**Hand-over after the customer visit: 85 mm FPV quadcopter**

The customer is a small drone maker selling by catalogue to school flying courses, FPV clubs and hobby shops. They want a micro quadcopter with a live camera, 85 mm from motor to motor across the diagonal, flown through goggles. They expect to sell 300 a year.

**What it must do**
- Give 3.6 N of thrust at full throttle.
- Fly for at least 4 minutes on one pack, at a mean draw of 30 W.
- Weigh no more than 50 g without the pack.
- Fit a carrying-case pocket 125 mm square and 85 mm deep, with propellers on and pack out.
- Let the pilot set the camera anywhere from 10° down to 30° up.
- Send analogue video at 5.8 GHz, with power settable from 25 to 200 mW, because the permitted level differs between customers.
- Take its commands at 2.4 GHz, and stop every rotor if that link is lost.

**What it must mate with**
- The pilots' two-cell packs: 7.4 V, up to 550 mAh, 30 g, 18 x 12 x 69 mm, the two smaller sizes varying by 0.5 mm either way, with an XT30 plug.
- An ordinary micro-USB B lead, with a grip up to 10.6 x 8.5 mm.

**How it will be treated**
- Used in sports halls and on dry grass. Beginners crash often.
- It must take knocks of 30 N upward at a motor, and downward or sideways on top.
- The pack must stay put at 5 g.
- A broken propeller is changed by hand, and a burnt-out motor without soldering.

**The maker's shop**
They have lathes, mills, routers, sheet-metal work, moulding presses, several kinds of printer, finishing and board assembly, and the usual suppliers of hobby electronics and fasteners.

The designer's answer:

## What the brief fixes

With a 30 g pack and a dry mass near 52 g, the craft weighs 82 g, or 0.80 N. Hovering takes 0.20 N per rotor and full throttle 0.9 N, so thrust is about 4.5 times weight. The pack pulls with 1.5 N at 5 g. The 30 N knocks are far larger than any flight load, so they size the structure.

An 85 mm diagonal puts neighbouring motors 60.1 mm apart.

## Rotors: as large as the spacing allows

| Option | At the brief's limits | Result |
|---|---|---|
| 40 mm propellers | About 15.5 W ideal power each at 0.9 N | 30% more than at 52 mm |
| 52 mm (2 inch), three blades | 12 W; about 8 mm between discs | Chosen |
| 63.5 mm (2.5 inch) | Wider than the 60.1 mm spacing | Discs overlap |
| 52 mm in ring guards | Rings 56 x 10 x 1 mm in nylon: 7 g for four | 55 g before any spokes |

Bare blades would leave beginners' hands and onlookers' eyes exposed in a school hall, so each rotor has a guard. Hoops only 3 mm high still cover the blade tips, with 1.2 mm to spare, and weigh 7 × 3 / 10 = 2.1 g for four, plus 1.3 g of feet and spokes. Each guard's 1 mm foot is clamped under the motor, and its three spokes pass below the blades. The hoops stand 4 mm below the axis of a level lens and show low in the picture, as the blades do. The discs stay open above and below, so pilots and onlookers still need eye protection; whether the hoops stay off the blades in a crash is to be tested.

**Torque needed.** Ideal power is √(0.9³ / (2 × 1.2 × 0.0021)) = 12 W. At 50% efficiency the shaft needs 24 W. At 50,000 rpm this is 24 / 5,236 = 4.6 mN m.

**Torque available.** A bought 1103 motor wound for 11,000 rpm/V gives 0.87 mN m per ampere: 3.9 mN m lasting at 4.5 A and 7.8 mN m peak at 9 A. Full throttle is for bursts. At 50,000 rpm the back voltage is 4.5 V, which leaves room below 7.4 V.

The propeller presses onto the 1.5 mm shaft with three crush ribs. They should hold about 22 mN m and release at about 30 N, by hand; both are to be tested. Thrust passes through a clip and shim to the lower of two ball bearings.

## One flat plate carries everything

| Frame | Figures | Result |
|---|---|---|
| Printed nylon, one piece | About 7 mm thick to match the stiffness of 2 mm aluminium | Heavier and bulkier |
| 2 mm carbon laminate | About 4 g lighter | M2 threads split its layers; needs inserts or nuts |
| 2 mm 7075-T6 | About 9.0 g | Chosen for now; takes threads directly |

The arms are 4.5 mm wide. A 30 N knock at a motor bends an arm most where it begins to widen: 30 × 18 = 540 N mm on a 4.7 x 2 mm section (3.13 mm³) gives 172 MPa, ignoring the braces. The alloy yields near 500 MPa. Braces 1.7 mm wide tie the motor pads together, so a twisting blow is shared.

## Pack below, camera above

On the roof, a 69 mm pack would reach about 23 mm ahead of the lens and 10 mm above its axis. It would enter the picture 24° above level, just where a raised camera looks. Below the plate it stays out of a raised camera's view.

A TPU loop holds it. The opening is 10.8 mm high for a 12 mm pack, so the band stretches 1.2 mm and pulls the pack against a 3.2 mm top bar. That bar keeps the pack 1.2 mm off the screw heads. I expect slip at about 14 N, or 3.5 N for a pack 0.5 mm thinner, against 1.5 N at 5 g.

## One board, turned between the discs

Separate flight and motor-driver boards would add another layer and its connectors. One board holds controller, gyro, receiver, video transmitter and four motor drivers.

Its holes follow the 25.5 mm M2 pattern, turned 45°. Unturned, the feet and nuts above it would lie under the propellers. Turned, the feet clear the discs by 4 mm and the hoops by 2 mm.

Four M2 screws thread into the plate and stand as studs. Rubber grommets carry both board and camera cage. Each nut goes one turn past touch, squeezing the rubber 0.4 mm.

## A camera that tilts and survives a knock

A 14 mm camera sits between two 1.8 mm nylon walls, with an M2 screw through each. The pivot lies 8.3 mm below the roof, which stops the lens at 34.6° up and the case at 14.8° down.

Friction holds the angle. The 2.9 g camera balances within 1 mm of its pivot and asks under 0.03 N mm per g. Two screws at 10 N, with friction of 0.2 at 1.6 mm radius, hold about 6 N mm. At any tilt the cheeks reach at least 1.4 mm further forward than the lens; the lower rim stays open to a blow from below.

## Materials and processes at 300 a year

| Piece | Material | Process | What it asks of the shape |
|---|---|---|---|
| Frame plate | 7075-T6 | Routed in one set-up, tapped, tumbled, anodised | Inside corners of 1.5 mm or more; no sharp edges near leads |
| Battery loop | TPU | Injection moulded | Parts across the band's middle; slide for screw holes |
| Camera cage | PA12 | Powder printed upright | Flat feet, round pilot holes |
| Roof | PA12 | Powder printed flat | Layers run out into the ears |
| Rotor guards | PA12 | Powder printed level | Hoop wall of 1 mm; spokes sunk into hoop and foot |
| Flight board | FR4 | Etched and assembled | Sockets under its edges |
| Motors, propellers, camera, antenna, connectors, fasteners | As supplied | Bought | Standard mounts |

## Wires and radio

Each motor's three leads run beside the arm, under the plate and up through a side window to a plug. The battery leads pass through a fork on the loop: 1.6 mm wires in a 1.3 mm slot, to take pull off the solder joints.

USB faces down through the middle window and is used with the pack out. It powers only the logic and radio chips, and cannot wake the motor controllers.

The circularly polarised video antenna stands above the roof, so banking costs less signal. The receiver's chip aerial sits under a nylon arch with about 0.4 mm to spare.

## Assembly and service

1. Screw the front and rear studs to the plate.
2. Solder the battery lead to the board, pass it through the left window and lower the board.
3. Set a guard and a motor on each pad and screw both on from below. They follow the board, which has only 0.2 mm to spare between the hoops. Plug in the motors, press the battery leads into the fork and fix the loop with the side screws.
4. Build camera, cage, roof and antenna on the bench.
5. Snap on the coax, seat this top, connect the camera, fit the nuts and tie the antenna.
6. Test at low throttle, then press on the propellers.

To change a motor, remove the side nuts, side screws and loop, pull the plug and undo three screws. The motor then lifts out through its hoop.

## Check against the brief

The model has the aluminium plate; the carbon plate that the mass calls for is not yet in it.

| Target | Verdict |
|---|---|
| 85 mm diagonal | Met |
| 3.6 N thrust | To be tested; torque suffices for bursts |
| 4 minutes | To be tested; 4.07 Wh × 0.8 / 30 W = 6.5 minutes |
| 50 g dry | Missed: the pieces come to 48 g with the guards, and wires and board components add about 4 g, so 52 g. The plate must change to carbon: 52 - 4 = 48 g. Its inserts for the M2 studs, and its strength round the side bosses, have still to be worked out |
| 125 x 125 x 85 mm pocket | Met: 116 x 116 x 74 mm over the guards |
| Tilt 10° down to 30° up | Met: 14.8° down, 34.6° up |
| Video 25 to 200 mW at 5.8 GHz | To be tested, with harmonics |
| 2.4 GHz control; stop on lost link | To be tested |
| Pack fit, and hold at 5 g | To be tested with thin and thick packs |
| XT30 | Met |
| Micro-USB grip | To be tested: 0.3 mm to the rear screw head, and the widest grip stops at the plate, 0.8 mm short of the socket's mouth; if that lead fails to connect, a socket reaching 0.8 mm lower is needed |
| 30 N at a motor | To be tested; arm at 172 MPa, but the side bosses hang on 1.1 mm webs, whose stress has still to be worked out |
| 30 N on top | To be tested. If one ear of the 2 mm roof takes it all at its tip, it sees about 30 MPa against 48 MPa; at 1.4 mm it would see 30 × (2 / 1.4)² = 61 MPa and fail. The cage is estimated at 34 MPa in a side knock, and the arch may touch the aerial as the rubber gives; if it does, the arch must be raised |
| Propeller by hand | To be tested |
| Sports halls, dry grass, frequent crashes | To be tested with repeated crashes, and for grass drawn into the open motors |
| Motor without soldering | Met: spare motors are sold with the plug fitted |
| 300 a year | Suits the chosen processes; the loop's mould is not costed |

**Weak spots**
- The small motor plugs are sold for 1 A and carry about 2 A in a hover, and 4.6 / 0.87 = 5.3 A at full throttle. This stays open: their heating must be measured at both currents before release, and a larger plug fitted if they run too hot. They and the board rely on propeller wash, so no full-current running with propellers off or a rotor held. A crash can hold a rotor at open throttle, so the motor controllers cut the current of a motor that stands still for 0.1 s, until the pilot closes the throttle. Release must wait until a test shows that this is fast enough to save plug and board.
- There is no fuse or switch; the XT30 is the disconnect.
- The metal plate costs about 4 g against carbon, and stays only until the carbon one is worked out.

design.py (build123d, millimetres) builds the pieces and their assembly, and ends with product, the parts list, where each made piece names the folder of its shop programs. Its other words: bodies: what moves as one, the first standing still; joins: how the copies of a body hold; joints: a tree, each at 0 in the pose drawn; holds_by: the pair that keeps a setting, or hand, or load; stops: copies that meet at the end of a range; cables: drawn only; order: each copy with the way it comes from, and how far; show: about six seconds of the product at work; beside: lies by the product; in_place: wound, tied or threaded where it sits; yearly: how many are made in a year; spec: the ratings, loads, sizes and flows of such a product; aside: pushed off its place meanwhile; drives: what moves each axis; tools: tool points with their payload; balances: it walks, flies, swims or balances. Part 1 of 2:

FILE: design.py
"""Braced 85 mm micro FPV quadcopter. The nose points to -y, the craft's left side to +x."""
from math import acos, asin, atan2, cos, degrees, hypot, pi, radians, sin, sqrt

from build123d import *


UP = (Align.CENTER, Align.CENTER, Align.MIN)
DOWN = (Align.CENTER, Align.CENTER, Align.MAX)

# Frame plate
WHEELBASE = 85
MOTOR_XY = WHEELBASE / 2 / sqrt(2)
PLATE_T = 2
PAD_R = 6.2
PLATE_HALF = MOTOR_XY + PAD_R
BRACE_W = 1.7
ARM_W = 4.5
BAY_CORNER_R = 1.5
STACK_PITCH = 25.5  # the 25.5 mm M2 board pattern, turned 45 degrees
STACK_R = STACK_PITCH / sqrt(2)
STACK_BOSS_R = 2.7
M2, M2_PITCH, M2_CLEAR = 2, 0.4, 2.2
MOTOR_PCD = 6.6  # the three-screw M1.4 mount of 08xx to 11xx motors
MOTOR_HOLE = 1.6
CLIP_RELIEF = 3
USB_WINDOW = (9, 30.6, 1.5)  # width, length, corner radius
LEAD_WINDOW = (9.6, 20, 2.5)
WINDOW_BAR = 1.8
LEAD_WINDOW_X = USB_WINDOW[0] / 2 + WINDOW_BAR + LEAD_WINDOW[0] / 2

# Battery loop, which stretches over a 2S 550 mAh stick pack of 18 x 12 x 69, each 0.5 more or less
LOOP_W, LOOP_H, LOOP_L, LOOP_WALL = 21, 15, 10, 1
PACK_H, LOOP_STRETCH = 12, 1.2  # the pack then slips at about 14 N, a thin one at 3.5
LOOP_SEAT = LOOP_H - LOOP_WALL - PACK_H + LOOP_STRETCH  # the top bar: a soft seat, which holds the pack 1.2 off the end screws' heads
LOOP_RAMP = (1.8, 1)  # length and height of the lead-in at each mouth
LEAD_FORK = (8.4, 1.3, 3.6, 4)  # place, slot, length and height of a fork that pinches both battery leads
LEAD_RELIEF = (8.2, 1.3, 25)  # place, radius and slope of a groove by which they leave
LOOP_TAB_TIP, LOOP_TAB_SHOULDER = 21.6, 18.3
DECK = LOOP_H + PLATE_T  # top of the plate

# Motor 1103; heights from its seat on the guard's foot
BELL_D, RING_BORE, RING_Z = 13.5, 12.7, (3.2, 7.4)
CAP_SEAT, CAP_CROWN, CAP_BOSS_D, PROP_SEAT = 0.5, 9.4, 4, 10.2
CAP_WINDOWS, CAP_SPOKE, CAP_WINDOW_R = 10, 0.7, (2.9, 6.1)
POLES, MAGNET_T, MAGNET_ARC, MAGNET_Z = 12, 0.7, 25, (3.4, 6.9)
SLOTS, STATOR_D, STATOR_H, STATOR_Z = 9, 11, 3, 3.7
TOOTH_W, YOKE_D, SHOE_T, SHOE_GAP = 1, 6, 0.5, 0.9
COIL_R, COIL_W, END_TURN = (3.15, 4.7), (2.1, 3.1), 0.8
TUBE_D, TUBE_TOP = 5, 7.4
LUG_D, LUG_H, MOTOR_THREAD = 2.6, 1.7, 1.4
LEAD_TAB = (7.8, 3.4, 0.5)  # reach, width, thickness
LEAD_Z = 1.4
SHAFT_D, SHAFT_Z = 1.5, (-0.3, 15)
BEARING_D, BEARING_W, BEARING_RACE_D, BEARING_Z = 4, 2, 2.2, (0.8, 5.4)  # 681X ZZ, 1.5 x 4 x 2
SHIM_D, SHIM_T = 2.2, 0.2
CLIP_D, CLIP_T, CLIP_GROOVE = 2.6, 0.3, 1.1
CLIP_Z = BEARING_Z[0] - SHIM_T - CLIP_T

# Propeller, 2 inch, three blades
HUB_D, HUB_H, HUB_EDGE_R = 9, 5, 0.4
PROP_BORE, PROP_LEAD_IN = 1.55, 0.3
RIB_R, RIB_GRIP, RIB_Z = 0.2, 0.1, (2.6, 4.3)  # three short crush ribs: on and off with 30 N, and they hold 22 N mm against the motor's 8
SPARE_HOLE_D, SPARE_HOLE_PITCH = 1.9, 5  # T-mount
BLADES, BLADE_CAMBER, BLADE_EDGE = 3, 0.04, 0.15
BLADE = [  # radius, leading edge (across, high), trailing edge (across, high), thickness
    (2, (3.0, 4.2), (-3.2, 0.7), 1.2),
    (4.5, (3.4, 4.4), (-4.0, 0.6), 1.1),
    (7.5, (3.8, 4.9), (-4.7, 0.6), 0.9),
    (11, (3.9, 5.3), (-5.2, 0.7), 0.75),
    (15, (3.8, 5.3), (-4.4, 1.3), 0.65),
    (19.5, (3.4, 5.0), (-3.0, 2.3), 0.5),
    (23.5, (2.4, 4.5), (-2.1, 2.7), 0.4),
    (25.2, (1.8, 4.25), (-1.75, 2.85), 0.35),
    (25.8, (1.1, 4.0), (-1.2, 3.0), 0.3),
]

# Rotor guard, clamped between motor and plate; heights from the plate's top
GUARD_BORE, GUARD_D, GUARD_H, GUARD_Z = 54, 56, 3, 13  # the hoop, 1.2 clear of the blade tips
GUARD_FOOT_R, GUARD_FOOT_T = 6, 1
GUARD_SPOKE_W = 1.6
GUARD_SPOKE = [(5, 0), (7, 0), (27.9, 11.9), (27.9, 14.1), (5, GUARD_FOOT_T)]  # passes outside the bell and below the blades
MOTOR_SEAT = DECK + GUARD_FOOT_T

# Rotors: corner, turn seen from above (1 is anticlockwise), angle of the first blade
ROTORS = {
    "front right": ((-1, -1), -1, 4),
    "front left": ((1, -1), 1, 229),
    "rear left": ((1, 1), -1, 195),
    "rear right": ((-1, 1), 1, 183),
}

# Flight board, in its own axes, which lie at 45 degrees to the craft's
BOARD_W, BOARD_T, BOARD_EAR_R, BOARD_HOLE, BOARD_NECK_R = 28.6, 1, 2.6, 3, 1.5
GROMMET_D, GROMMET_UNDER, GROMMET_OVER = 4.5, 4, 1.6
GROMMET_SQUEEZE = M2_PITCH  # each nut is run down one turn after it touches
BOARD_Z = DECK + GROMMET_UNDER
SOCKET_OUT, SOCKET_ASIDE = 12.2, 3.7
MOTOR_SOCKETS = {  # x, y, turn
    "front right": (-SOCKET_OUT, SOCKET_ASIDE, -90),
    "front left": (SOCKET_ASIDE, -SOCKET_OUT, 0),
    "rear left": (SOCKET_OUT, -SOCKET_ASIDE, 90),
    "rear right": (-SOCKET_ASIDE, SOCKET_OUT, 180),
}
SOCKET = (5.5, 3.2, 4.2)  # PicoBlade 53047-0310
SOCKET_PITCH, SOCKET_PIN_OUT, SOCKET_WALL, SOCKET_KEY, PLUG_FLANGE = 1.25, 0.45, 0.45, 0.7, 1.1
SOCKET_PINS = [(k * SOCKET_PITCH, -SOCKET_PIN_OUT) for k in (-1, 0, 1)]
PIN_D, PIN_HOLE, PIN_TAIL, PIN_BLADE = 0.4, 0.5, 2.6, 3.4
USB_AT = (8.2, 8.2, -45)
USB_SHELL = (7.5, 2.45, 5.2)  # micro USB B, upright
CAMERA_SOCKET_AT = (-4.6, -11.6, 0)
CAMERA_SOCKET = (5, 4.2, 2.9)  # JST SH, three ways
PLUG_GRIP = 0.03  # each plug's interference in its socket
COAX_SOCKET_AT = (-2.5, -11.1, 0)
COAX_SOCKET_H, COAX_PLUG_H, COAX_PLUG_TAIL = 1.25, 2.4, 3.2  # U.FL
BATTERY_PADS = ((12.6, 1.1), (12.6, 4.4))  # plus, minus
AERIAL_AT = (-12.1, -1.4, 0)
AERIAL = (3, 4)  # Molex 47948, width and height

# Camera cage; heights from the underside of its feet
CAGE_Z = BOARD_Z + BOARD_T + GROMMET_OVER
FOOT_D, FOOT_T, FOOT_HOLE = 4.8, 1.4, 2.4  # ISO 273 medium, for the print's scatter over four studs
ARCH_W, ARCH_OUT, ARCH_FLAT, ARCH_R = 3.2, 12.1, 10.2, 14
ARCH_RISE, ARCH_HAUNCH = 4.2, 1.1
POST_X, POST_Y, POST_D = 8, 7.7, 3.4
POST_PILOT, POST_PILOT_DEPTH = 1.7, 6
WALL_T, WALL_FOOT, CAGE_H = 1.8, 2, 21.8
BAR_W, BAR_H = 1.8, 1.7
CHEEK_T, CHEEK_BEVEL, POST_BLEND = 1.6, 0.5, 0.8
CHEEK = [(-POST_Y, 21.8), (-9.4, 21.8), (-12.6, 20.1), (-13.8, 13.6), (-9.4, 10), (-POST_Y, 10)]
BIG_HOLE_D, BIG_HOLES = 4.4, [(0, 18.7), (3.2, 13.6), (0, 7.8)]
SMALL_HOLE_D, SMALL_HOLE_Y, SMALL_HOLE_PITCH = 2, 4.8, 3
SMALL_HOLES = [(-SMALL_HOLE_Y, 19), (SMALL_HOLE_Y, 18.5)] + [
    (side * SMALL_HOLE_Y, first + k * SMALL_HOLE_PITCH) for side, first in ((-1, 5.5), (1, 3.9)) for k in range(3)]
PIVOT_Y, PIVOT_H = -3, 13.5

# Roof
ROOF_Z, ROOF_T, ROOF_CORNER_R, ROOF_EDGE_R = CAGE_Z + CAGE_H, 2, 1.8, 0.3
EAR_AT, EAR_R, EAR_ROOT_Y, EAR_BLEND = (11.5, 4.6), 3.8, -1.2, 2
EAR_HOLE_AT, EAR_HOLE_D = (12.2, 4.7), 3.6
WAFER_HEAD = (3.5, 0.8)
ROOF_SCREW_L, CAMERA_SCREW_L = 6, 4

# Camera, 14 mm nano size; lengths forward from its pivot
CAMERA_W, CAMERA_CORNER_R, CAMERA_WALL = 14, 1.5, 0.6
CASE_BACK, CASE_FRONT, HOLDER_FRONT = -6, -1, 3
HOLDER_D, CAMERA_BOSS_D, CAMERA_THREAD_L = 9.4, 4.2, 2.7
BARREL_D, LENS_D, LENS_NECK, LENS_FRONT, LENS_CHAMFER = 8, 9.4, 5.3, 8.2, 0.4
GLASS_D, SENSOR_BOARD_AT = 7.6, -3.4
CAMERA_TILT = 17
HEADROOM = CAGE_H - PIVOT_H
LENS_RIM = (LENS_FRONT - LENS_CHAMFER, LENS_D / 2)
TILT_UP = degrees(asin(HEADROOM / hypot(*LENS_RIM)) - atan2(LENS_RIM[1], LENS_RIM[0]))
TILT_DOWN = degrees(asin(HEADROOM / hypot(CASE_BACK, CAMERA_W / 2)) - atan2(CAMERA_W / 2, -CASE_BACK))

# Video antenna
RADOME_D, RADOME_H, RADOME_WALL, RADOME_FLOOR = 13.4, 14.6, 0.9, 1.2
NECK_D, NECK_H = 5.8, 3.4
LOBES, LOBE_R, LOBE_RISE, LOBE_WIRE = 3, 5.3, 4.9, 0.5
COAX_D, STEM_D, COAX_BEND_R, COAX_FREE, COAX_TAIL = 1.37, 1.6, 5, 6.8, 2.5  # the stem is the coax in a sleeve
ANTENNA_LEAN, ANTENNA_BEARING = 27, 48
TIE_W, TIE_T, TIE_HEAD = 2.5, 0.8, (3.4, 4.4, 4.6)
EAR_RIM = 3.7  # from the middle of the ear's hole to the tie's head

# Battery lead
XT30 = (10.2, 5.2, 12.4)  # XT30U male
XT30_PITCH, XT30_BARE, XT30_CUP, XT30_CORNER_R = 5, 6.6, 3, (2, 0.8)
CAPACITOR = (5, 7)
CAPACITOR_AT = XT30[2] + XT30_CUP + 2.5
SLEEVE_T = 0.4
SLEEVE = [(CAPACITOR_AT, 8.8, 5.8), (21.5, 8.4, 6.3), (25, 7.6, 6.8)]  # inside: place, width, height
XT30_AT, XT30_BEARING = (29.4, 10.5), 66
LEAD_D, PHASE_D, SIGNAL_D = 1.6, 0.95, 0.7


def polar(r, angle):
    return r * cos(radians(angle)), r * sin(radians(angle))


def make_frame_plate():
    """One routed piece: four arms, four braces and the board's seat."""
    scallop_r = (STACK_PITCH - ARM_W) / 2
    diagonal = lambda along, across: ((along - across) / sqrt(2), (along + across) / sqrt(2))
    inside = PLATE_HALF - BRACE_W
    with BuildSketch() as bay:
        with BuildLine():
            boss = diagonal(STACK_PITCH / 2 + STACK_BOSS_R, STACK_PITCH / 2)
            root = diagonal(STACK_PITCH / 2 + STACK_BOSS_R + scallop_r, ARM_W / 2)
            neck = diagonal(WHEELBASE / 2 - sqrt(PAD_R**2 - ARM_W**2 / 4), ARM_W / 2)
            brace = (MOTOR_XY - sqrt(PAD_R**2 - (inside - MOTOR_XY) ** 2), inside)
            for side in (1, -1):
                b, r, n, e = [(side * x, y) for x, y in (boss, root, neck, brace)]
                RadiusArc(b, r, -side * scallop_r)
                Line(r, n)
                RadiusArc(n, e, side * PAD_R)
            Line(brace, (-brace[0], inside))
            RadiusArc((-boss[0], boss[1]), boss, STACK_BOSS_R)
        make_face()
        fillet([v for v in bay.vertices() if v.Y > neck[1] - 0.1], BAY_CORNER_R)
    with BuildSketch() as window:
        with Locations((LEAD_WINDOW_X, 0)):
            RectangleRounded(*LEAD_WINDOW)
        with Locations((STACK_R, 0)):
            Circle(STACK_BOSS_R, mode=Mode.SUBTRACT)
        fillet([v for v in window.vertices() if abs(v.Y) < STACK_BOSS_R], BAY_CORNER_R)
    with BuildPart() as plate:
        with BuildSketch():
            RectangleRounded(2 * PLATE_HALF, 2 * PLATE_HALF, PAD_R)
            with PolarLocations(0, 4):
                add(bay.sketch, mode=Mode.SUBTRACT)
            with PolarLocations(0, 2):
                add(window.sketch, mode=Mode.SUBTRACT)
            RectangleRounded(*USB_WINDOW, mode=Mode.SUBTRACT)
        extrude(amount=PLATE_T)
        with PolarLocations(STACK_R, 4):
            Hole(M2 / 2)  # tapped, so that the stack screws stand fast as studs
        with PolarLocations(WHEELBASE / 2, 4, 45):
            Hole(CLIP_RELIEF / 2)
            with PolarLocations(MOTOR_PCD / 2, 3):
                Hole(MOTOR_HOLE / 2)
    return plate.part


def make_battery_loop():
    """An elastic band that pulls the pack against its thick top bar, with a tab to each side stack screw."""
    floor, seat, end = LOOP_WALL, LOOP_H - LOOP_SEAT, LOOP_L / 2
    (ramp_l, ramp_h), (fork_x, slot, fork_l, fork_h), (relief_x, relief_r, slope) = LOOP_RAMP, LEAD_FORK, LEAD_RELIEF
    with BuildPart() as opening:
        with BuildSketch(Plane.YZ):
            half = [(end - ramp_l, floor), (end, floor - ramp_h / 4), (end, seat + ramp_h), (end - ramp_l, seat)]
            Polygon(*half, *[(-y, z) for y, z in reversed(half)], align=None)
        extrude(amount=LOOP_W / 2 - LOOP_WALL, both=True)
        fillet([edge for edge in opening.edges() if abs((edge % 0.5).Y) > 0.5], 0.3)
    with BuildPart() as loop:
        with BuildSketch(Plane.XZ) as band:
            Rectangle(LOOP_W, LOOP_H, align=(Align.CENTER, Align.MIN))
            fillet(band.vertices().group_by(Axis.Y)[0], LOOP_WALL * 0.8)
        extrude(amount=end, both=True)
        add(opening.part, mode=Mode.SUBTRACT)
        with BuildSketch(Plane.XY.offset(LOOP_H)) as tabs:
            half = [(LOOP_TAB_SHOULDER, -end), (LOOP_TAB_TIP, 0), (LOOP_TAB_SHOULDER, end)]
            Polygon(*half, *[(-x, -y) for x, y in half], align=None)
            fillet(tabs.vertices().filter_by_position(Axis.Y, -1, 1), 2)
            with GridLocations(2 * STACK_R, 0, 2, 1):
                Circle(M2_CLEAR / 2, mode=Mode.SUBTRACT)
        extrude(amount=-LOOP_WALL)
        with BuildSketch(Plane.XZ) as fork:
            with Locations((fork_x, LOOP_H)):
                Rectangle(slot + 2 * LOOP_WALL, fork_h, align=(Align.CENTER, Align.MIN))
                Rectangle(slot, fork_h, align=(Align.CENTER, Align.MIN), mode=Mode.SUBTRACT)
            chamfer(fork.vertices().group_by(Axis.Y)[-1], 0.3)
        extrude(amount=fork_l / 2, both=True)
        with Locations((relief_x, -fork_l / 2 - 0.4, LOOP_H + relief_r)):
            Cylinder(relief_r, LOOP_L, rotation=(90 + slope, 0, 0), align=UP, mode=Mode.SUBTRACT)
    return loop.part


def make_camera_cage():
    """Four arches from foot to foot carry four posts, two pierced walls and the lens guards."""
    with BuildPart() as arch:
        with BuildSketch(Plane.YZ.offset(ARCH_OUT)) as side:
            under = [(-STACK_PITCH / 2, 0), (-ARCH_FLAT, 0), (0, ARCH_RISE), (ARCH_FLAT, 0), (STACK_PITCH / 2, 0)]
            Polygon(*under, *[(y, z + FOOT_T + ARCH_HAUNCH * z / ARCH_RISE) for y, z in reversed(under)], align=None)
            fillet(side.vertices().filter_by_position(Axis.X, -1, 1), ARCH_R)
        extrude(amount=ARCH_W / 2, both=True)
    with BuildPart() as headroom:
        with BuildSketch(Plane.YZ.offset(ARCH_OUT)) as soffit:
            Polygon(*under[-2:0:-1], align=None)
            fillet(soffit.vertices().filter_by_position(Axis.X, -1, 1), ARCH_R)
        extrude(amount=ARCH_W / 2 + 0.3, both=True)
    with BuildPart() as cheek:
        with BuildSketch(Plane.YZ.offset(CAMERA_W / 2)) as guard:
            Polygon(*CHEEK, align=None)
            fillet(guard.vertices().sort_by(Axis.X)[:2], 0.6)
        extrude(amount=CHEEK_T, dir=(1, 0, 0))
        chamfer(cheek.faces().sort_by(Axis.X)[-1].edges(), CHEEK_BEVEL)
    with BuildPart() as cage:
        with PolarLocations(STACK_R, 4):
            Cylinder(FOOT_D / 2, FOOT_T, align=UP)
        with PolarLocations(0, 4, 45):
            add(arch.part)
        with BuildSketch(Plane.XY.offset(WALL_FOOT)) as plan:
            with GridLocations(2 * POST_X, 2 * POST_Y, 2, 2):
                Circle(POST_D / 2)
            with GridLocations(CAMERA_W + WALL_T, 0, 2, 1):
                Rectangle(WALL_T, 2 * POST_Y)
            fillet([v for v in plan.vertices() if abs(abs(v.X) - CAMERA_W / 2 - WALL_T) < 0.01], POST_BLEND)
        extrude(amount=CAGE_H - WALL_FOOT)
        with BuildSketch(Plane.XY.offset(WALL_FOOT)):
            with GridLocations(0, 2 * POST_Y, 1, 2):
                Rectangle(2 * POST_X, BAR_W)
        extrude(amount=BAR_H)
        with PolarLocations(0, 4, 45):
            add(headroom.part, mode=Mode.SUBTRACT)  # the receiver's aerial stands under a post
        add(cheek.part)
        mirror(cheek.part, about=Plane.YZ)
        with BuildSketch(Plane.YZ):
            with Locations(*BIG_HOLES):
                Circle(BIG_HOLE_D / 2)
            with Locations(*SMALL_HOLES):
                Circle(SMALL_HOLE_D / 2)
            with Locations((PIVOT_Y, PIVOT_H)):
                Circle(M2_CLEAR / 2)
        extrude(amount=CAMERA_W / 2 + WALL_T, both=True, mode=Mode.SUBTRACT)
        with Locations((0, 0, CAGE_H)), GridLocations(2 * POST_X, 2 * POST_Y, 2, 2):
            Hole(POST_PILOT / 2, POST_PILOT_DEPTH)
        with PolarLocations(STACK_R, 4):
            Hole(FOOT_HOLE / 2)
    return cage.part


def make_roof():
    """The cage's lid, with an ear on each side for an antenna."""
    side, end = POST_X + ROOF_CORNER_R, POST_Y + ROOF_CORNER_R
    on_ear = lambda angle: Vector(EAR_AT) + Vector(polar(EAR_R, angle))
    root, back = Vector(side, EAR_ROOT_Y), Vector(POST_X, end)
    away = root - Vector(EAR_AT)
    front = on_ear(degrees(atan2(away.Y, away.X) + acos(EAR_R / away.length)))
    with BuildPart() as roof:
        with BuildSketch() as outline:
            with BuildLine():
                Line((0, -end), (POST_X, -end))
                RadiusArc((POST_X, -end), (side, -POST_Y), -ROOF_CORNER_R)
                Polyline((side, -POST_Y), root, front)
                ear = ThreePointArc(front, on_ear(0), on_ear(40))
                Spline(ear @ 1, back, tangents=(ear % 1, (-1, 0)))
                Polyline(back, (0, end), (0, -end))
            make_face()
            fillet(outline.vertices().sort_by_distance(root)[0], EAR_BLEND)
            with Locations(EAR_HOLE_AT):
                Circle(EAR_HOLE_D / 2, mode=Mode.SUBTRACT)
            mirror(about=Plane.YZ)
        extrude(amount=ROOF_T)
        fillet(roof.faces().sort_by(Axis.Z)[-1].edges(), ROOF_EDGE_R)
        with GridLocations(2 * POST_X, 2 * POST_Y, 2, 2):
            Hole(M2_CLEAR / 2)
    return roof.part


def camber(station, s):
    """Across and height of the blade's middle line, s from 0 at the leading to 1 at the trailing edge."""
    _, (y0, z0), (y1, z1), _ = station
    return y0 + (y1 - y0) * s, z0 + (z1 - z0) * s + 4 * BLADE_CAMBER * (y0 - y1) * s * (1 - s)


def blade_section(station):
    """A cambered aerofoil of about 7% at mid-blade and more toward hub and tip, thickest at a third of its chord."""
    radius, *_, thickness = station
    steps = [(1 - cos(pi * k / 8)) / 2 for k in range(9)]
    half = lambda s: (BLADE_EDGE + (thickness - BLADE_EDGE) * (4 * (t := s**0.65) * (1 - t)) ** 0.7) / 2
    with BuildSketch(Plane.YZ.offset(radius)) as section:
        with BuildLine():
            back, face = [Spline([(camber(station, s)[0], camber(station, s)[1] + way * half(s)) for s in steps]) for way in (1, -1)]
            Line(back @ 0, face @ 0)
            Line(back @ 1, face @ 1)
        make_face()
    return section.sketch


def make_blade():
    with BuildPart() as blade:
        loft([blade_section(station) for station in BLADE])
    return blade.part


def make_propeller_ccw():
    blade = make_blade()
    with BuildPart() as propeller:
        Cylinder(HUB_D / 2, HUB_H, align=UP)
        fillet(propeller.edges().sort_by(Axis.Z)[-1], HUB_EDGE_R)
        with PolarLocations(0, BLADES):
            add(blade)
        Hole(PROP_BORE / 2)
        Cone(PROP_BORE / 2 + PROP_LEAD_IN, PROP_BORE / 2, PROP_LEAD_IN, align=UP, mode=Mode.SUBTRACT)
        with Locations((0, 0, RIB_Z[0])), PolarLocations((SHAFT_D - RIB_GRIP) / 2 + RIB_R, BLADES):
            Cylinder(RIB_R, RIB_Z[1] - RIB_Z[0], align=UP)
        with GridLocations(SPARE_HOLE_PITCH, 0, 2, 1):
            Hole(SPARE_HOLE_D / 2)
    return propeller.part


def make_propeller_cw():
    other_hand = make_propeller_ccw()
    with BuildPart() as propeller:
        mirror(other_hand, about=Plane.XZ)
    return propeller.part


def make_rotor_guard():
    """A hoop round the blade tips, on three spokes from a foot under the motor."""
    with BuildPart() as spoke:
        with BuildSketch(Plane.XZ):
            Polygon(*GUARD_SPOKE, align=None)
        extrude(amount=GUARD_SPOKE_W / 2, both=True)
    with BuildPart() as guard:
        Cylinder(GUARD_FOOT_R, GUARD_FOOT_T, align=UP)
        with PolarLocations(0, 3):
            add(spoke.part)
        add(ring(GUARD_BORE, GUARD_D, GUARD_Z, GUARD_Z + GUARD_H))
        Hole(CLIP_RELIEF / 2)
        with PolarLocations(MOTOR_PCD / 2, 3):
            Hole(MOTOR_HOLE / 2)
    return guard.part


def make_flight_board():
    with BuildPart() as board:
        with BuildSketch() as outline:
            Rectangle(BOARD_W, BOARD_W)
            with GridLocations(STACK_PITCH, STACK_PITCH, 2, 2):
                Circle(BOARD_EAR_R)
            fillet([v for v in outline.vertices() if min(abs(v.X), abs(v.Y)) < STACK_PITCH / 2 - 1], BOARD_NECK_R)
        extrude(amount=BOARD_T)
        with GridLocations(STACK_PITCH, STACK_PITCH, 2, 2):
            Hole(BOARD_HOLE / 2)
        with Locations(*[Pos(x, y) * Rot(0, 0, turn) for x, y, turn in MOTOR_SOCKETS.values()]), Locations(*SOCKET_PINS):
            Hole(PIN_HOLE / 2)
    return board.part


def turned(*profile):
    """A solid of revolution about z from (radius, height) corners."""
    with BuildPart() as part:
        with BuildSketch(Plane.XZ):
            Polygon(*profile, align=None)
        revolve(axis=Axis.Z)
    return part.part


def ring(bore, outside, z0, z1):
    return turned((bore / 2, z0), (outside / 2, z0), (outside / 2, z1), (bore / 2, z1))


# The parts of the bought motor. Its leads leave toward -x.
def make_motor_base():
    with BuildPart() as base:
        with BuildSketch():
            Circle(TUBE_D / 2 + 0.3)
            with PolarLocations(MOTOR_PCD / 4, 3):
                SlotCenterToCenter(MOTOR_PCD / 2, LUG_D)
        extrude(amount=LUG_H)
        Box(LEAD_TAB[0], LEAD_TAB[1], LEAD_TAB[2], align=(Align.MAX, Align.CENTER, Align.MIN))
        Cylinder(TUBE_D / 2 + 0.2, STATOR_Z, align=UP)
        Cylinder(TUBE_D / 2, TUBE_TOP, align=UP)
        Hole(CLIP_RELIEF / 2)
        Cylinder(BEARING_D / 2, BEARING_Z[0] + BEARING_W, align=UP, mode=Mode.SUBTRACT)
        with Locations((0, 0, BEARING_Z[1])):
            Cylinder(BEARING_D / 2, BEARING_W, align=UP, mode=Mode.SUBTRACT)
        with Locations((0, 0, LUG_H)), PolarLocations(MOTOR_PCD / 2, 3):
            Cylinder(MOTOR_THREAD / 2, 2 * LUG_H, mode=Mode.SUBTRACT)
    return base.part


def make_stator():
    with BuildPart() as stator:
        with BuildSketch(Plane.XY.offset(STATOR_Z)):
            Circle(STATOR_D / 2)
            Circle(STATOR_D / 2 - SHOE_T, mode=Mode.SUBTRACT)
            with PolarLocations(STATOR_D / 2, SLOTS, 180 / SLOTS):
                Rectangle(4 * SHOE_T, SHOE_GAP, mode=Mode.SUBTRACT)
            with PolarLocations(0, SLOTS):
                Rectangle((STATOR_D - SHOE_T) / 2, TOOTH_W, align=(Align.MIN, Align.CENTER))
            Circle(YOKE_D / 2)
            Circle(TUBE_D / 2, mode=Mode.SUBTRACT)
        extrude(amount=STATOR_H)
    return stator.part


def make_winding():
    """Nine coils, the links between them, and three tails down to the leads."""
    middle = STATOR_Z + STATOR_H / 2
    with BuildPart() as coil:
        for r, w in zip(COIL_R, COIL_W):
            with BuildSketch(Plane.YZ.offset(r)), Locations((0, middle)):
                RectangleRounded(w, STATOR_H + 2 * END_TURN, 0.9)
        loft()
        with Locations((0, 0, middle)):
            Box(STATOR_D, TOOTH_W, STATOR_H, mode=Mode.SUBTRACT)
    links = ring(2 * COIL_R[0] + 0.5, 2 * COIL_R[0] + 1.3, STATOR_Z - END_TURN + 0.1, STATOR_Z - 0.3)
    with BuildPart() as winding:
        with PolarLocations(0, SLOTS):
            add(coil.part)
        add(links)
        with Locations((0, 0, LEAD_Z + 0.9)), PolarLocations(COIL_R[0] + 0.45, 3, 165, 45):
            Cylinder(0.15, STATOR_Z - LEAD_Z - 1.4, align=UP)
    return winding.part


def make_lead_sleeve():
    """Heat-shrink over the joints between the winding and its three leads."""
    with BuildPart() as sleeve:
        with BuildSketch(Plane.YZ.offset(-LEAD_TAB[0])), Locations((0, LEAD_Z)):
            RectangleRounded(LEAD_TAB[1], 2 * (LEAD_Z - LEAD_TAB[2]), 0.6)
        extrude(amount=LEAD_TAB[0] - COIL_R[0])
    return sleeve.part


def make_flux_ring():
    return ring(RING_BORE, BELL_D, *RING_Z)


def make_magnet():
    with BuildPart() as magnet:
        with BuildSketch(Plane.XZ), Locations((RING_BORE / 2, MAGNET_Z[0])):
            Rectangle(MAGNET_T, MAGNET_Z[1] - MAGNET_Z[0], align=(Align.MAX, Align.MIN))
        revolve(axis=Axis.Z, revolution_arc=MAGNET_ARC)
    return magnet.part


def make_rotor_cap():
    """A domed, spoked cap; its boss carries the propeller and bears on the upper bearing's inner ring."""
    rim, seat, top = BELL_D / 2, RING_BORE / 2, RING_Z[1]
    with BuildSketch() as window:
        Polygon((0, 0), polar(BELL_D, -180 / CAP_WINDOWS), polar(BELL_D, 180 / CAP_WINDOWS), align=None)
        offset(amount=-CAP_SPOKE / 2)
        Circle(CAP_WINDOW_R[1], mode=Mode.INTERSECT)
        Circle(CAP_WINDOW_R[0], mode=Mode.SUBTRACT)
        fillet(window.vertices(), 0.5)
    with BuildPart() as cap:
        with BuildSketch(Plane.XZ):
            with BuildLine():
                Polyline((CAP_BOSS_D / 2, CAP_CROWN), (CAP_BOSS_D / 2, PROP_SEAT), (SHAFT_D / 2, PROP_SEAT), (SHAFT_D / 2, TUBE_TOP),
                         (SHIM_D / 2, TUBE_TOP), (SHIM_D / 2, TUBE_TOP + 0.4), (CAP_BOSS_D / 2, CAP_CROWN - 0.9), (seat - 1.6, top + 0.6),
                         (seat - 0.5, top), (seat - 0.5, top - CAP_SEAT), (seat, top - CAP_SEAT), (seat, top), (rim, top))
                Spline((rim, top), (rim - 1.2, top + 1.1), (CAP_BOSS_D / 2, CAP_CROWN), tangents=((-0.3, 1), (-1, 0)))
            make_face()
        revolve(axis=Axis.Z)
        with BuildSketch(Plane.XY.offset(top - 0.2)), PolarLocations(0, CAP_WINDOWS):
            add(window.sketch)
        extrude(amount=PROP_SEAT - top, mode=Mode.SUBTRACT)
    return cap.part


def make_motor_shaft():
    r, groove, (z0, z1) = SHAFT_D / 2, CLIP_GROOVE / 2, SHAFT_Z
    return turned((0, z0), (r - 0.15, z0), (r, z0 + 0.15), (r, CLIP_Z), (groove, CLIP_Z), (groove, CLIP_Z + CLIP_T),
                  (r, CLIP_Z + CLIP_T), (r, z1 - 0.3), (r - 0.3, z1), (0, z1))


def make_bearing_outer_ring():
    return ring(BEARING_RACE_D + 0.06, BEARING_D, 0, BEARING_W)


def make_bearing_inner_ring():
    return ring(SHAFT_D, BEARING_RACE_D, 0, BEARING_W)


def make_shaft_shim():
    return ring(SHAFT_D, SHIM_D, CLIP_Z + CLIP_T, BEARING_Z[0])


def make_shaft_clip():
    with BuildPart() as clip:
        with BuildSketch(Plane.XY.offset(CLIP_Z)):
            Circle(CLIP_D / 2)
            Circle(CLIP_GROOVE / 2, mode=Mode.SUBTRACT)
            Rectangle(CLIP_D, 0.8 * CLIP_GROOVE, align=(Align.MIN, Align.CENTER), mode=Mode.SUBTRACT)
        extrude(amount=CLIP_T)
    return clip.part


# Fasteners
def cross_screw(d, length, head_d, head_h):
    with BuildPart() as screw:
        Cylinder(head_d / 2, head_h, align=UP)
        fillet(screw.edges().sort_by(Axis.Z)[-1], head_h / 2)
        Cylinder(d / 2, length, align=DOWN)
        chamfer(screw.edges().sort_by(Axis.Z)[0], d / 8)
        for plane in (Plane.XZ, Plane.YZ):
            with BuildSketch(plane):
                Polygon((-0.32 * head_d, head_h), (-0.15 * d, 0.1), (0.15 * d, 0.1), (0.32 * head_d, head_h), align=None)
            extrude(amount=d / 8, both=True, mode=Mode.SUBTRACT)
    return screw.part


def make_motor_screw():
    return cross_screw(MOTOR_THREAD, 5, 2.7, 0.8)


def make_roof_screw():
    return cross_screw(2, ROOF_SCREW_L, *WAFER_HEAD)


def make_camera_screw():
    return cross_screw(2, CAMERA_SCREW_L, 3.6, 1.1)


def make_stack_screw(length):
    with BuildPart() as screw:
        Cylinder(1.9, 2, align=UP)
        chamfer(screw.edges().sort_by(Axis.Z)[-1], 0.2)
        Cylinder(1, length, align=DOWN)
        chamfer(screw.edges().sort_by(Axis.Z)[0], 0.24)
        with BuildSketch(Plane.XY.offset(2)):
            RegularPolygon(0.75, 6, major_radius=False)
        extrude(amount=-1.1, mode=Mode.SUBTRACT)
    return screw.part


def make_stack_nut():
    chamfered = turned((1, 0), (2, 0), (2.4, 0.3), (2.4, 1.3), (2, 1.6), (1, 1.6))
    with BuildPart() as nut:
        with BuildSketch():
            RegularPolygon(2, 6, major_radius=False)
        extrude(amount=1.6)
        add(chamfered, mode=Mode.INTERSECT)
    return nut.part


def make_grommet():
    r, neck, over = GROMMET_D / 2, BOARD_HOLE / 2, GROMMET_UNDER + BOARD_T
    top, bore = over + GROMMET_OVER + GROMMET_SQUEEZE, M2 / 2
    return turned((bore, 0.5), (bore + 0.4, 0), (r - 0.3, 0), (r, 0.3), (r, GROMMET_UNDER), (neck, GROMMET_UNDER), (neck, over), (r, over),
                  (r, top - 0.4), (r - 0.4, top), (bore, top))


# Sockets and plugs. Those under the board hang down from z = 0; the board's edge lies toward -y.
def make_motor_socket():
    w, d, h = SOCKET
    with BuildPart() as socket:
        Box(w, d, h, align=DOWN)
        with Locations((0, 0, -1)):
            Box(w - 2 * SOCKET_WALL, d - 2 * SOCKET_WALL, h, align=DOWN, mode=Mode.SUBTRACT)
            with Locations((0, -d / 2)):
                Box(SOCKET_KEY, d, h, align=DOWN, mode=Mode.SUBTRACT)
        with Locations(*SOCKET_PINS):
            Hole(PIN_D / 2)
    return socket.part


def make_socket_pin():
    r = PIN_D / 2
    return turned((0, -PIN_BLADE), (r / 2, -PIN_BLADE), (r, 0.3 - PIN_BLADE), (r, PIN_TAIL - 0.3), (r / 2, PIN_TAIL), (0, PIN_TAIL))


def make_motor_plug():
    w, d, h = SOCKET
    with BuildPart() as plug:
        with Locations((0, 0, -1)):
            Box(w - 2 * SOCKET_WALL + PLUG_GRIP, d - 2 * SOCKET_WALL, h - 1, align=DOWN)
        with Locations((0, -d / 4, -2)):
            Box(SOCKET_KEY - 0.1, d / 2 - 0.3, h - 2, align=DOWN)
        with Locations((0, 0, -h)):
            Box(w, d, PLUG_FLANGE, align=DOWN)
        with Locations(*SOCKET_PINS):
            Cylinder(PIN_HOLE / 2, PIN_BLADE + 0.3, align=DOWN, mode=Mode.SUBTRACT)
    return plug.part


def make_usb_socket():
    w, d, h = USB_SHELL
    with BuildSketch() as shell:
        Polygon((-w / 2, -d / 2), (w / 2, -d / 2), (w / 2, 0.1), (w / 2 - 1, d / 2), (1 - w / 2, d / 2), (-w / 2, 0.1), align=None)
        fillet(shell.vertices(), 0.55)
    with BuildSketch() as mouth:
        offset(shell.sketch, amount=-0.3)
    with BuildPart() as socket:
        extrude(shell.sketch, amount=h, dir=(0, 0, -1))
        with BuildSketch(Plane.XY.offset(-h)):
            add(mouth.sketch)
            with Locations((0, -0.3)):
                Rectangle(5, 0.6, mode=Mode.SUBTRACT)
        extrude(amount=3.5, dir=(0, 0, 1), mode=Mode.SUBTRACT)
    return socket.part


def make_camera_socket():
    w, d, h = CAMERA_SOCKET
    with BuildPart() as socket:
        Box(w, d, h, align=DOWN)
        with Locations((0, -1, -h / 2)):
            Box(w - 1, d, h - 1, mode=Mode.SUBTRACT)
    return socket.part


def make_camera_plug():
    w, d, h = CAMERA_SOCKET
    with BuildPart() as plug:
        with Locations((0, -0.5, -h / 2)):
            Box(w - 1 + PLUG_GRIP, d - 1, h - 1)
        with Locations((0, -d / 2, -h / 2)):
            Box(w, 1.2, h - 0.3, align=(Align.CENTER, Align.MAX, Align.CENTER))
    return plug.part


def make_coax_socket():
    with BuildPart() as socket:
        Box(2.6, 2.6, 0.35, align=UP)
        Cylinder(1, COAX_SOCKET_H, align=UP)
    return socket.part


def make_coax_plug():
    with BuildPart() as plug:
        with Locations((0, 0, 0.35)):
            Cylinder(1.4, COAX_PLUG_H - 0.35, align=UP)
        with Locations((0, 0, COAX_PLUG_H)):
            Box(COAX_PLUG_TAIL, COAX_D + 0.2, COAX_D + 0.1, align=(Align.MIN, Align.CENTER, Align.MAX))
        Cylinder(1 - PLUG_GRIP / 2, COAX_SOCKET_H, align=UP, mode=Mode.SUBTRACT)
    return plug.part


def make_receiver_aerial():
    """A plated block; a groove parts each turn of its track from the next."""
    w, h = AERIAL
    with BuildPart() as aerial:
        Box(w, w, h, align=UP)
        chamfer(aerial.edges().group_by(Axis.Z)[-1], 0.2)
        with BuildSketch(*[Plane.XY.offset(h * k / 5) for k in (2, 3, 4)]):
            Rectangle(w, w)
            Rectangle(w - 0.2, w - 0.2, mode=Mode.SUBTRACT)
        extrude(amount=0.2, mode=Mode.SUBTRACT)
    return aerial.part


# The parts of the bought camera. It looks along z, and its pivot is x.
def make_camera_case():
    with BuildPart() as case:
        with BuildSketch(Plane.XY.offset(CASE_BACK)):
            RectangleRounded(CAMERA_W, CAMERA_W, CAMERA_CORNER_R)
        extrude(amount=CASE_FRONT - CASE_BACK)
        with Locations((0, 0, CASE_FRONT)):
            Cylinder(HOLDER_D / 2, HOLDER_FRONT - CASE_FRONT, align=UP)
        Cylinder(CAMERA_BOSS_D / 2, CAMERA_W, rotation=(0, 90, 0))
        with BuildSketch(Plane.XY.offset(CASE_BACK)):
            RectangleRounded(CAMERA_W - 2 * CAMERA_WALL, CAMERA_W - 2 * CAMERA_WALL, CAMERA_CORNER_R - CAMERA_WALL)
        extrude(amount=SENSOR_BOARD_AT - CASE_BACK + 1, mode=Mode.SUBTRACT)
        Hole(BARREL_D / 2)
        with GridLocations(2 * CAMERA_W - 2 * CAMERA_THREAD_L, 0, 2, 1):
            Cylinder(1, CAMERA_W, rotation=(0, 90, 0), mode=Mode.SUBTRACT)
    return case.part


def make_camera_lens():
    return turned((0, CASE_FRONT), (BARREL_D / 2, CASE_FRONT), (BARREL_D / 2, LENS_NECK), (LENS_D / 2, LENS_NECK), (LENS_D / 2, LENS_RIM[0]),
                  (LENS_D / 2 - LENS_CHAMFER, LENS_FRONT), (GLASS_D / 2, LENS_FRONT), (GLASS_D / 2, LENS_FRONT - 0.6), (1.8, LENS_FRONT - 0.6),
                  (1.2, LENS_FRONT - 1.4), (0, LENS_FRONT - 1.4))


def make_lens_glass():
    with BuildPart() as glass:
        with BuildSketch(Plane.XZ):
            with BuildLine():
                Polyline((0, LENS_FRONT + 0.3), (0, LENS_FRONT - 0.6), (GLASS_D / 2, LENS_FRONT - 0.6), (GLASS_D / 2, LENS_FRONT - 0.3))
                TangentArc((0, LENS_FRONT + 0.3), (GLASS_D / 2, LENS_FRONT - 0.3), tangent=(1, 0))
            make_face()
        revolve(axis=Axis.Z)
    return glass.part


def make_sensor_board():
    """The image sensor in front, the video chip behind"""
    with BuildPart() as board:
        with BuildSketch(Plane.XY.offset(SENSOR_BOARD_AT)):
            RectangleRounded(CAMERA_W - 2 * CAMERA_WALL, CAMERA_W - 2 * CAMERA_WALL, CAMERA_CORNER_R - CAMERA_WALL)
        extrude(amount=1)
        with Locations((0, 0, SENSOR_BOARD_AT + 1)):
            Box(5.6, 4.8, 0.7, align=UP)
        with Locations((0, 1.5, SENSOR_BOARD_AT)):
            Box(6, 6, 0.9, align=DOWN)
    return board.part


# The parts of the bought antenna, from the underside of its head.
def make_antenna_cap():
    r = RADOME_D / 2
    with BuildPart() as cap:
        Cylinder(r, RADOME_H, align=UP)
        fillet(cap.edges().filter_by(GeomType.CIRCLE), 0.5)
        Cylinder(r - RADOME_WALL, RADOME_H - RADOME_FLOOR, align=UP, mode=Mode.SUBTRACT)
        with PolarLocations(r + 1.6, 3, 40), Locations(Pos(0, 0, RADOME_H) * Rot(0, -9, 0)):
            Cylinder(2.3, 12, mode=Mode.SUBTRACT)
    return cap.part


def make_antenna_base():
    r = RADOME_D / 2 - RADOME_WALL
    return turned((STEM_D / 2, -NECK_H), (NECK_D / 2 - 0.3, -NECK_H), (NECK_D / 2, 0.3 - NECK_H), (NECK_D / 2, 0), (r, 0), (r, RADOME_FLOOR), (STEM_D / 2, RADOME_FLOOR))


def make_antenna_element():
    """Two tiers of skew wire lobes round a feed post."""
    with BuildPart() as lobe:
        with BuildLine():
            climb = [(*polar(LOBE_R, angle), 0.7 + LOBE_RISE * sqrt(angle / 90)) for angle in (0, 12, 45, 90)]
            FilletPolyline((0.6, 0, 0.7), *climb, (0, 0.4, 0.5), radius=0.8)
        with BuildSketch(Plane.YZ.offset(0.6)), Locations((0, 0.7)):
            Circle(LOBE_WIRE / 2)
        sweep()
    with BuildPart() as element:
        with Locations((0, 0, RADOME_FLOOR)):
            Cylinder(STEM_D / 2 - 0.2, RADOME_H / 2 - RADOME_FLOOR, align=UP)
        with Locations((0, 0, RADOME_H / 2)):
            Cylinder(1.3, 2.2)
            with PolarLocations(0, LOBES):
                add(lobe.part)
                add(lobe.part, rotation=(180, 0, 0))
    return element.part


def coax_path():
    """Upright through the ear's hole, then leaning toward +x; z = 0 is the roof's top."""
    bend = Vector(COAX_BEND_R * (1 - cos(radians(ANTENNA_LEAN))), 0, COAX_BEND_R * sin(radians(ANTENNA_LEAN)) - 0.6)
    return Vector(0, 0, -ROOF_T - COAX_TAIL), Vector(0, 0, -0.6), bend, Vector(sin(radians(ANTENNA_LEAN)), 0, cos(radians(ANTENNA_LEAN)))


def make_antenna_stem():
    foot, knee, bend, way = coax_path()
    with BuildPart() as stem:
        with BuildLine():
            Line(foot, knee)
            TangentArc(knee, bend, tangent=(0, 0, 1))
            Line(bend, bend + way * (COAX_FREE + NECK_H + RADOME_FLOOR))
        with BuildSketch(Plane.XY.offset(foot.Z)):
            Circle(STEM_D / 2)
        sweep()
    return stem.part


def make_cable_tie():
    """Half a turn about the coax, aslant through the ear's hole, then round the ear's rim; x runs out from the hole's middle."""
    r = (STEM_D + TIE_T) / 2
    about_coax = [(Vector(*polar(r, 180 - a), r * radians(a)), Vector(polar(1, 180 - a)), Vector(*polar(1, 90 - a), 1)) for a in range(0, 91, 15)]
    over_rim = [tuple(map(Vector, section)) for section in (  # place, outward, along
        ((1.5, 1.4, 2.8), (0, 1, 0.1), (1, 0.05, 0.4)), ((3.2, 1.3, 2.6), (0.3, 1, 0.3), (1, -0.2, -0.4)), ((4.6, 0.6, 1.2), (0.8, 0.6, 0.2), (0.5, -0.4, -0.9)))]
    above = about_coax + over_rim
    below = [(place.rotate(Axis.X, 180), outward.rotate(Axis.X, 180), -along.rotate(Axis.X, 180)) for place, outward, along in above[:0:-1]]
    with BuildPart() as tie:
        for place, outward, along in below + above:
            with BuildSketch(Plane(place, x_dir=along.cross(outward), z_dir=along)):
                Rectangle(TIE_W, TIE_T)
        loft(ruled=True)
        with BuildSketch(Plane.XZ.rotated((-20, 0, 0))), Locations((EAR_RIM, 0)):
            RectangleRounded(TIE_HEAD[0], TIE_HEAD[2], 0.5, align=(Align.MIN, Align.CENTER))
        extrude(amount=TIE_HEAD[1] / 2, both=True)
    return tie.part


# The battery lead's plug, from its mouth back along z.
def xt30_outline(grow):
    """Square at plus and round at minus, so that the pack plugs in one way only."""
    with BuildSketch() as outline:
        Rectangle(XT30[0] + 2 * grow, XT30[1] + 2 * grow)
        for end, r in zip((0, -1), XT30_CORNER_R):
            fillet(outline.vertices().group_by(Axis.X)[end], r + grow)
    return outline.sketch


def make_battery_plug():
    shroud, mouth = xt30_outline(0), xt30_outline(-0.55)
    with BuildPart() as plug:
        extrude(shroud, amount=XT30[2])
        extrude(mouth, amount=XT30_BARE, mode=Mode.SUBTRACT)
        with GridLocations(XT30_PITCH, 0, 2, 1):
            Hole(1)
    return plug.part


def make_plug_pin():
    back = XT30[2]
    return turned((0, 1), (0.7, 1), (1, 1.5), (1, back), (1.2, back), (1.2, back + XT30_CUP), (0, back + XT30_CUP))


def make_capacitor():
    d, length = CAPACITOR
    with BuildPart() as capacitor:
        with Locations((0, 0, CAPACITOR_AT)):
            Cylinder(d / 2, length, align=UP)
        fillet(capacitor.edges().filter_by(GeomType.CIRCLE), 0.4)
        with Locations((0, 0, XT30[2] + 1)), GridLocations(XT30_PITCH - 2.9, 0, 2, 1):
            Cylinder(0.25, CAPACITOR_AT - XT30[2], align=UP)
    return capacitor.part


def make_plug_sleeve():
    """Heat-shrink over the plug's back, its solder cups and the capacitor; it narrows where the leads climb onto the capacitor."""
    def sections(grow):
        return [Pos(0, 0, z) * xt30_outline(grow) for z in (XT30_BARE, XT30[2])] + [
            Pos(0, (h - XT30[1]) / 2, z) * RectangleRounded(w + 2 * grow, h + 2 * grow, 2.3 + grow) for z, w, h in SLEEVE]
    outside, inside = sections(SLEEVE_T), sections(0)
    with BuildPart() as sleeve:
        loft(outside, ruled=True)
        loft(inside, ruled=True, mode=Mode.SUBTRACT)
    return sleeve.part

# Places
motor_at = {name: Pos(sx * MOTOR_XY, sy * MOTOR_XY, MOTOR_SEAT) * Rot(0, 0, degrees(atan2(sy, sx))) for name, ((sx, sy), _, _) in ROTORS.items()}
rotor_at = {name: Pos(sx * MOTOR_XY, sy * MOTOR_XY, MOTOR_SEAT) * Rot(0, 0, angle) for name, ((sx, sy), _, angle) in ROTORS.items()}
board_at = Pos(0, 0, BOARD_Z) * Rot(0, 0, 45)
on_board = lambda x, y, turn, z=0: board_at * Pos(x, y, z) * Rot(0, 0, turn)
socket_at = {name: on_board(*place) for name, place in MOTOR_SOCKETS.items()}
ends, sides = [(0, -STACK_R), (0, STACK_R)], [(-STACK_R, 0), (STACK_R, 0)]
pivot = Vector(0, PIVOT_Y, CAGE_Z + PIVOT_H)
camera_at = Pos(pivot) * Rot(90 - CAMERA_TILT, 0, 0)
tie_at = Pos(*EAR_HOLE_AT, ROOF_Z + ROOF_T / 2) * Rot(0, 0, ANTENNA_BEARING)
stem_at = Pos(*EAR_HOLE_AT, ROOF_Z + ROOF_T) * Rot(0, 0, ANTENNA_BEARING)
head_at = stem_at * Pos(coax_path()[2]) * Rot(0, ANTENNA_LEAN, 0) * Pos(0, 0, COAX_FREE + NECK_H)
plug_at = Pos(*XT30_AT, XT30[1] / 2 + SLEEVE_T) * Rot(0, 0, XT30_BEARING - 90) * Rot(90, 0, 0)
FLIP = Rot(180, 0, 0)

if __name__ == "__main__":
    base, stator, winding, lead_sleeve = make_motor_base(), make_stator(), make_winding(), make_lead_sleeve()
    flux_ring, magnet, cap, shaft = make_flux_ring(), make_magnet(), make_rotor_cap(), make_motor_shaft()
    outer_ring, inner_ring, shim, clip = make_bearing_outer_ring(), make_bearing_inner_ring(), make_shaft_shim(), make_shaft_clip()
    propeller_cw, propeller_ccw, guard = make_propeller_cw(), make_propeller_ccw(), make_rotor_guard()
    motor_screw, roof_screw, camera_screw = make_motor_screw(), make_roof_screw(), make_camera_screw()
    end_screw, side_screw, nut, grommet = make_stack_screw(12), make_stack_screw(16), make_stack_nut(), make_grommet()
    motor_socket, socket_pin, motor_plug, plug_pin = make_motor_socket(), make_socket_pin(), make_motor_plug(), make_plug_pin()
    assembly = Compound(children=[
        Pos(0, 0, LOOP_H) * make_frame_plate(),  # Frame plate-1
        Pos(0, 0, 0) * make_battery_loop(),  # Battery loop-1
        *[at * base for at in motor_at.values()],  # Motor base
        *[at * stator for at in motor_at.values()],  # Motor stator
        *[at * winding for at in motor_at.values()],  # Motor winding
        *[at * lead_sleeve for at in motor_at.values()],  # Motor lead sleeve
        *[at * Pos(0, 0, z) * outer_ring for at in motor_at.values() for z in BEARING_Z],  # Bearing outer ring
        *[at * Pos(0, 0, z) * inner_ring for at in rotor_at.values() for z in BEARING_Z],  # Bearing inner ring
        *[at * shaft for at in rotor_at.values()],  # Motor shaft
        *[at * cap for at in rotor_at.values()],  # Rotor cap
        *[at * flux_ring for at in rotor_at.values()],  # Rotor ring
        *[at * Rot(0, 0, k * 360 / POLES) * magnet for at in rotor_at.values() for k in range(POLES)],  # Rotor magnet
        *[at * shim for at in rotor_at.values()],  # Shaft shim
        *[at * clip for at in rotor_at.values()],  # Shaft clip
        *[at * Pos(0, 0, -GUARD_FOOT_T) * guard for at in motor_at.values()],  # Rotor guard
        *[at * Pos(*polar(MOTOR_PCD / 2, 120 * k), -PLATE_T - GUARD_FOOT_T) * FLIP * motor_screw for at in motor_at.values() for k in range(3)],  # Motor screw
        *[at * Pos(0, 0, PROP_SEAT) * propeller_cw for name, at in rotor_at.items() if ROTORS[name][1] < 0],  # Propeller CW
        *[at * Pos(0, 0, PROP_SEAT) * propeller_ccw for name, at in rotor_at.items() if ROTORS[name][1] > 0],  # Propeller CCW
        board_at * make_flight_board(),  # Flight board-1
        *[Pos(x, y, DECK) * grommet for x, y in ends + sides],  # Grommet
        *[at * motor_socket for at in socket_at.values()],  # Motor socket
        *[at * Pos(*pin) * socket_pin for at in socket_at.values() for pin in SOCKET_PINS],  # Socket pin
        *[at * motor_plug for at in socket_at.values()],  # Motor plug
        on_board(*USB_AT) * make_usb_socket(),  # USB socket-1
        on_board(*CAMERA_SOCKET_AT) * make_camera_socket(),  # Camera socket-1
        on_board(*CAMERA_SOCKET_AT) * make_camera_plug(),  # Camera plug-1
        on_board(*COAX_SOCKET_AT, BOARD_T) * make_coax_socket(),  # Coax socket-1
        on_board(*COAX_SOCKET_AT, BOARD_T) * make_coax_plug(),  # Coax plug-1
        on_board(*AERIAL_AT, BOARD_T) * make_receiver_aerial(),  # Receiver aerial-1
        *[Pos(x, y, LOOP_H) * FLIP * end_screw for x, y in ends],  # End stack screw
        *[Pos(x, y, LOOP_H - LOOP_WALL) * FLIP * side_screw for x, y in sides],  # Side stack screw
        *[Pos(x, y, CAGE_Z + FOOT_T) * nut for x, y in ends + sides],  # Stack nut
        Pos(0, 0, CAGE_Z) * make_camera_cage(),  # Camera cage-1
        Pos(0, 0, ROOF_Z) * make_roof(),  # Roof-1
        *[Pos(sx * POST_X, sy * POST_Y, ROOF_Z + ROOF_T) * roof_screw for sx in (-1, 1) for sy in (-1, 1)],  # Roof screw
        camera_at * make_camera_case(),  # Camera case-1
        camera_at * make_camera_lens(),  # Camera lens-1
        camera_at * make_lens_glass(),  # Lens glass-1
        camera_at * make_sensor_board(),  # Camera sensor-1
        *[Pos(pivot) * Rot(0, 90 * side, 0) * Pos(0, 0, CAMERA_W / 2 + WALL_T) * camera_screw for side in (-1, 1)],  # Camera screw
        head_at * make_antenna_cap(),  # Antenna cap-1
        head_at * make_antenna_base(),  # Antenna base-1
        head_at * make_antenna_element(),  # Antenna element-1
        stem_at * make_antenna_stem(),  # Antenna stem-1
        tie_at * make_cable_tie(),  # Cable tie-1
        plug_at * make_battery_plug(),  # Battery plug-1
        *[plug_at * Pos(side * XT30_PITCH / 2, 0, 0) * plug_pin for side in (-1, 1)],  # Plug pin
        plug_at * make_capacitor(),  # Capacitor-1
        plug_at * make_plug_sleeve(),  # Plug sleeve-1
    ])

# Wiring. Each lead is laid along a smooth curve through a few points, with bends of about three diameters or more; heights are from the plate's top.
point = lambda at, *xyz: (at * Pos(*xyz)).position
way = lambda at, *xyz: point(at, *xyz) - at.position


def headings(points, start, end):
    between = [(b - a).normalized() + (c - b).normalized() for a, b, c in zip(points, points[1:], points[2:])]
    return [Vector(v).normalized() for v in (start, *between, end)]


def cable(d, finish, points, start, end, moving=0):
    """A lead through points; the first `moving` of them tilt with the camera."""
    digits = lambda v: [round(c, 2) for c in v]
    return {"d": d, "finish": finish,
            "through": [["camera" if k < moving else "frame", digits(p), digits(w)] for k, (p, w) in enumerate(zip(points, headings(points, start, end)))]}


over_deck = lambda run: [Vector(x, y, DECK + z) for x, y, z in run]

# The run of each motor's lead, as distances out to its own corner, and the turns of its twist
MOTOR_LEADS = {
    "front right": ([(23.7, 20.9, 1.8), (26, 16.2, 0.8), (25.6, 11.5, -3.1), (20, 8.5, -6), (14, 7, -6.5)], 2),
    "front left": ([(21.6, 21, 2.3), (21.5, 16, 2.6), (22.3, 11, 0), (20.1, 8.1, -5.3), (14.2, 7, -6.1)], 1),
    "rear left": ([(21.9, 21.2, 2.6), (21.9, 16.6, 2.5), (22.5, 11.8, -1), (19.9, 8.9, -5.8), (14, 7.2, -6.7)], 1.5),
    "rear right": ([(22.7, 21.8, 2.6), (23.3, 17.1, 4.3), (24, 11.8, 1.1), (21.9, 8.2, -5.1), (14.4, 6.6, -6.9)], 2),
}
BATTERY_LEADS = {  # the way out of the pad, and the run; the third point lies in the loop's fork
    1: ((-0.3, -0.55, -0.8), [(7.3, 6.8, 0.4), (7.9, 3.4, -1), (LEAD_FORK[0], 0, -1), (8.2, -4.7, -1.6), (8.9, -8.5, -3.5), (11.5, -18.8, -5.6), (16.3, -19.6, -9.3)]),
    -1: ((0, -1, -1), [(5.7, 7.1, 1.6), (8.1, 2.2, 0.8), (LEAD_FORK[0], 0, 0.7), (7.4, -5.1, -0.1), (7.4, -9.5, -3.1), (9.9, -20.4, -4.6), (14.5, -20.6, -10)]),
}
CAMERA_LEAD = [(0, 5.1, 13.8), (0, 6.4, 12.1), (0, 5.9, 9.8), (0, 3.5, 8.4), (0, -1.5, 7.3), (1.5, -8, 8.2)]
EDGE_BEND_R, EDGE_SIDESTEP = 2.45, 0.7  # round the board's edge, and past the coax plug
COAX = [(11.7, 4.3, 20.6), (10.9, 2.5, 15), (10.6, -0.5, 10.6), (10.1, -4.5, 7.5)]


def motor_leads(name):
    """Three wires, side by side at the motor and at the plug, and twisted between."""
    (sx, sy), (run, turns) = ROTORS[name][0], MOTOR_LEADS[name]
    motor, plug = motor_at[name], socket_at[name] * Pos(0, 0, -SOCKET[2] - PLUG_FLANGE)
    start, end = way(motor, -1, 0, 0), Vector(0, -0.4 * sy, 1)
    points = [point(motor, -LEAD_TAB[0], 0, LEAD_Z), *over_deck((sx * x, sy * y, z) for x, y, z in run), plug.position]
    ways = headings(points, start, end)
    path = Wire([Bezier(a, a + u * (b - a).length / 3, b - v * (b - a).length / 3, b).edge() for a, b, u, v in zip(points, points[1:], ways, ways[1:])])
    steps = 20
    across, frames = way(motor, 0, 1, 0), []
    for k in range(steps + 1):
        along = path % (k / steps)
        across = (across - along * across.dot(along)).normalized()
        frames.append((path @ (k / steps), across, along.cross(across)))
    row = way(plug, 1, 0, 0)
    twist = pi * 2 * turns + (atan2(row.dot(frames[-1][2]), row.dot(frames[-1][1])) + pi / 2) % pi - pi / 2
    ease = lambda s: (1 - cos(pi * min(max(s, 0), 1))) / 2
    leads = []
    for wire in (-1, 0, 1):
        line = []
        for k, (middle, u, v) in enumerate(frames):
            s = k / steps
            bunched, angle = ease(5 * min(s, 1 - s)), twist * ease(s / 0.85)
            offset = Vector(wire * (SOCKET_PITCH if s > 0.5 else 1.05), 0) * (1 - bunched) + Vector(polar(0.58, 90 - wire * 120)) * bunched
            offset = offset.rotate(Axis.Z, degrees(angle))
            line.append(middle + u * offset.X + v * offset.Y)
        leads.append(cable(PHASE_D, "black rubber", line, start, end))
    return leads


def battery_lead(side, pad, finish):
    """From its pad, through the loop's fork and the left window, over and round the pack's edge, and along the capacitor into its solder cup."""
    start, run = BATTERY_LEADS[side]
    round_capacitor = [point(plug_at, side * x, y, z) for (z, *_), angle in zip([(SLEEVE[-1][0] + 1,), *SLEEVE[::-1]], (55, 50, 32, 12)) for x, y in [polar((CAPACITOR[0] + LEAD_D) / 2 + 0.05, angle)]]
    points = [point(board_at, *pad, 0), *over_deck(run), *round_capacitor, point(plug_at, side * XT30_PITCH / 2, 0, XT30[2] + XT30_CUP)]
    return cable(LEAD_D, finish, points, start, way(plug_at, -0.3 * side, -0.1, -1))
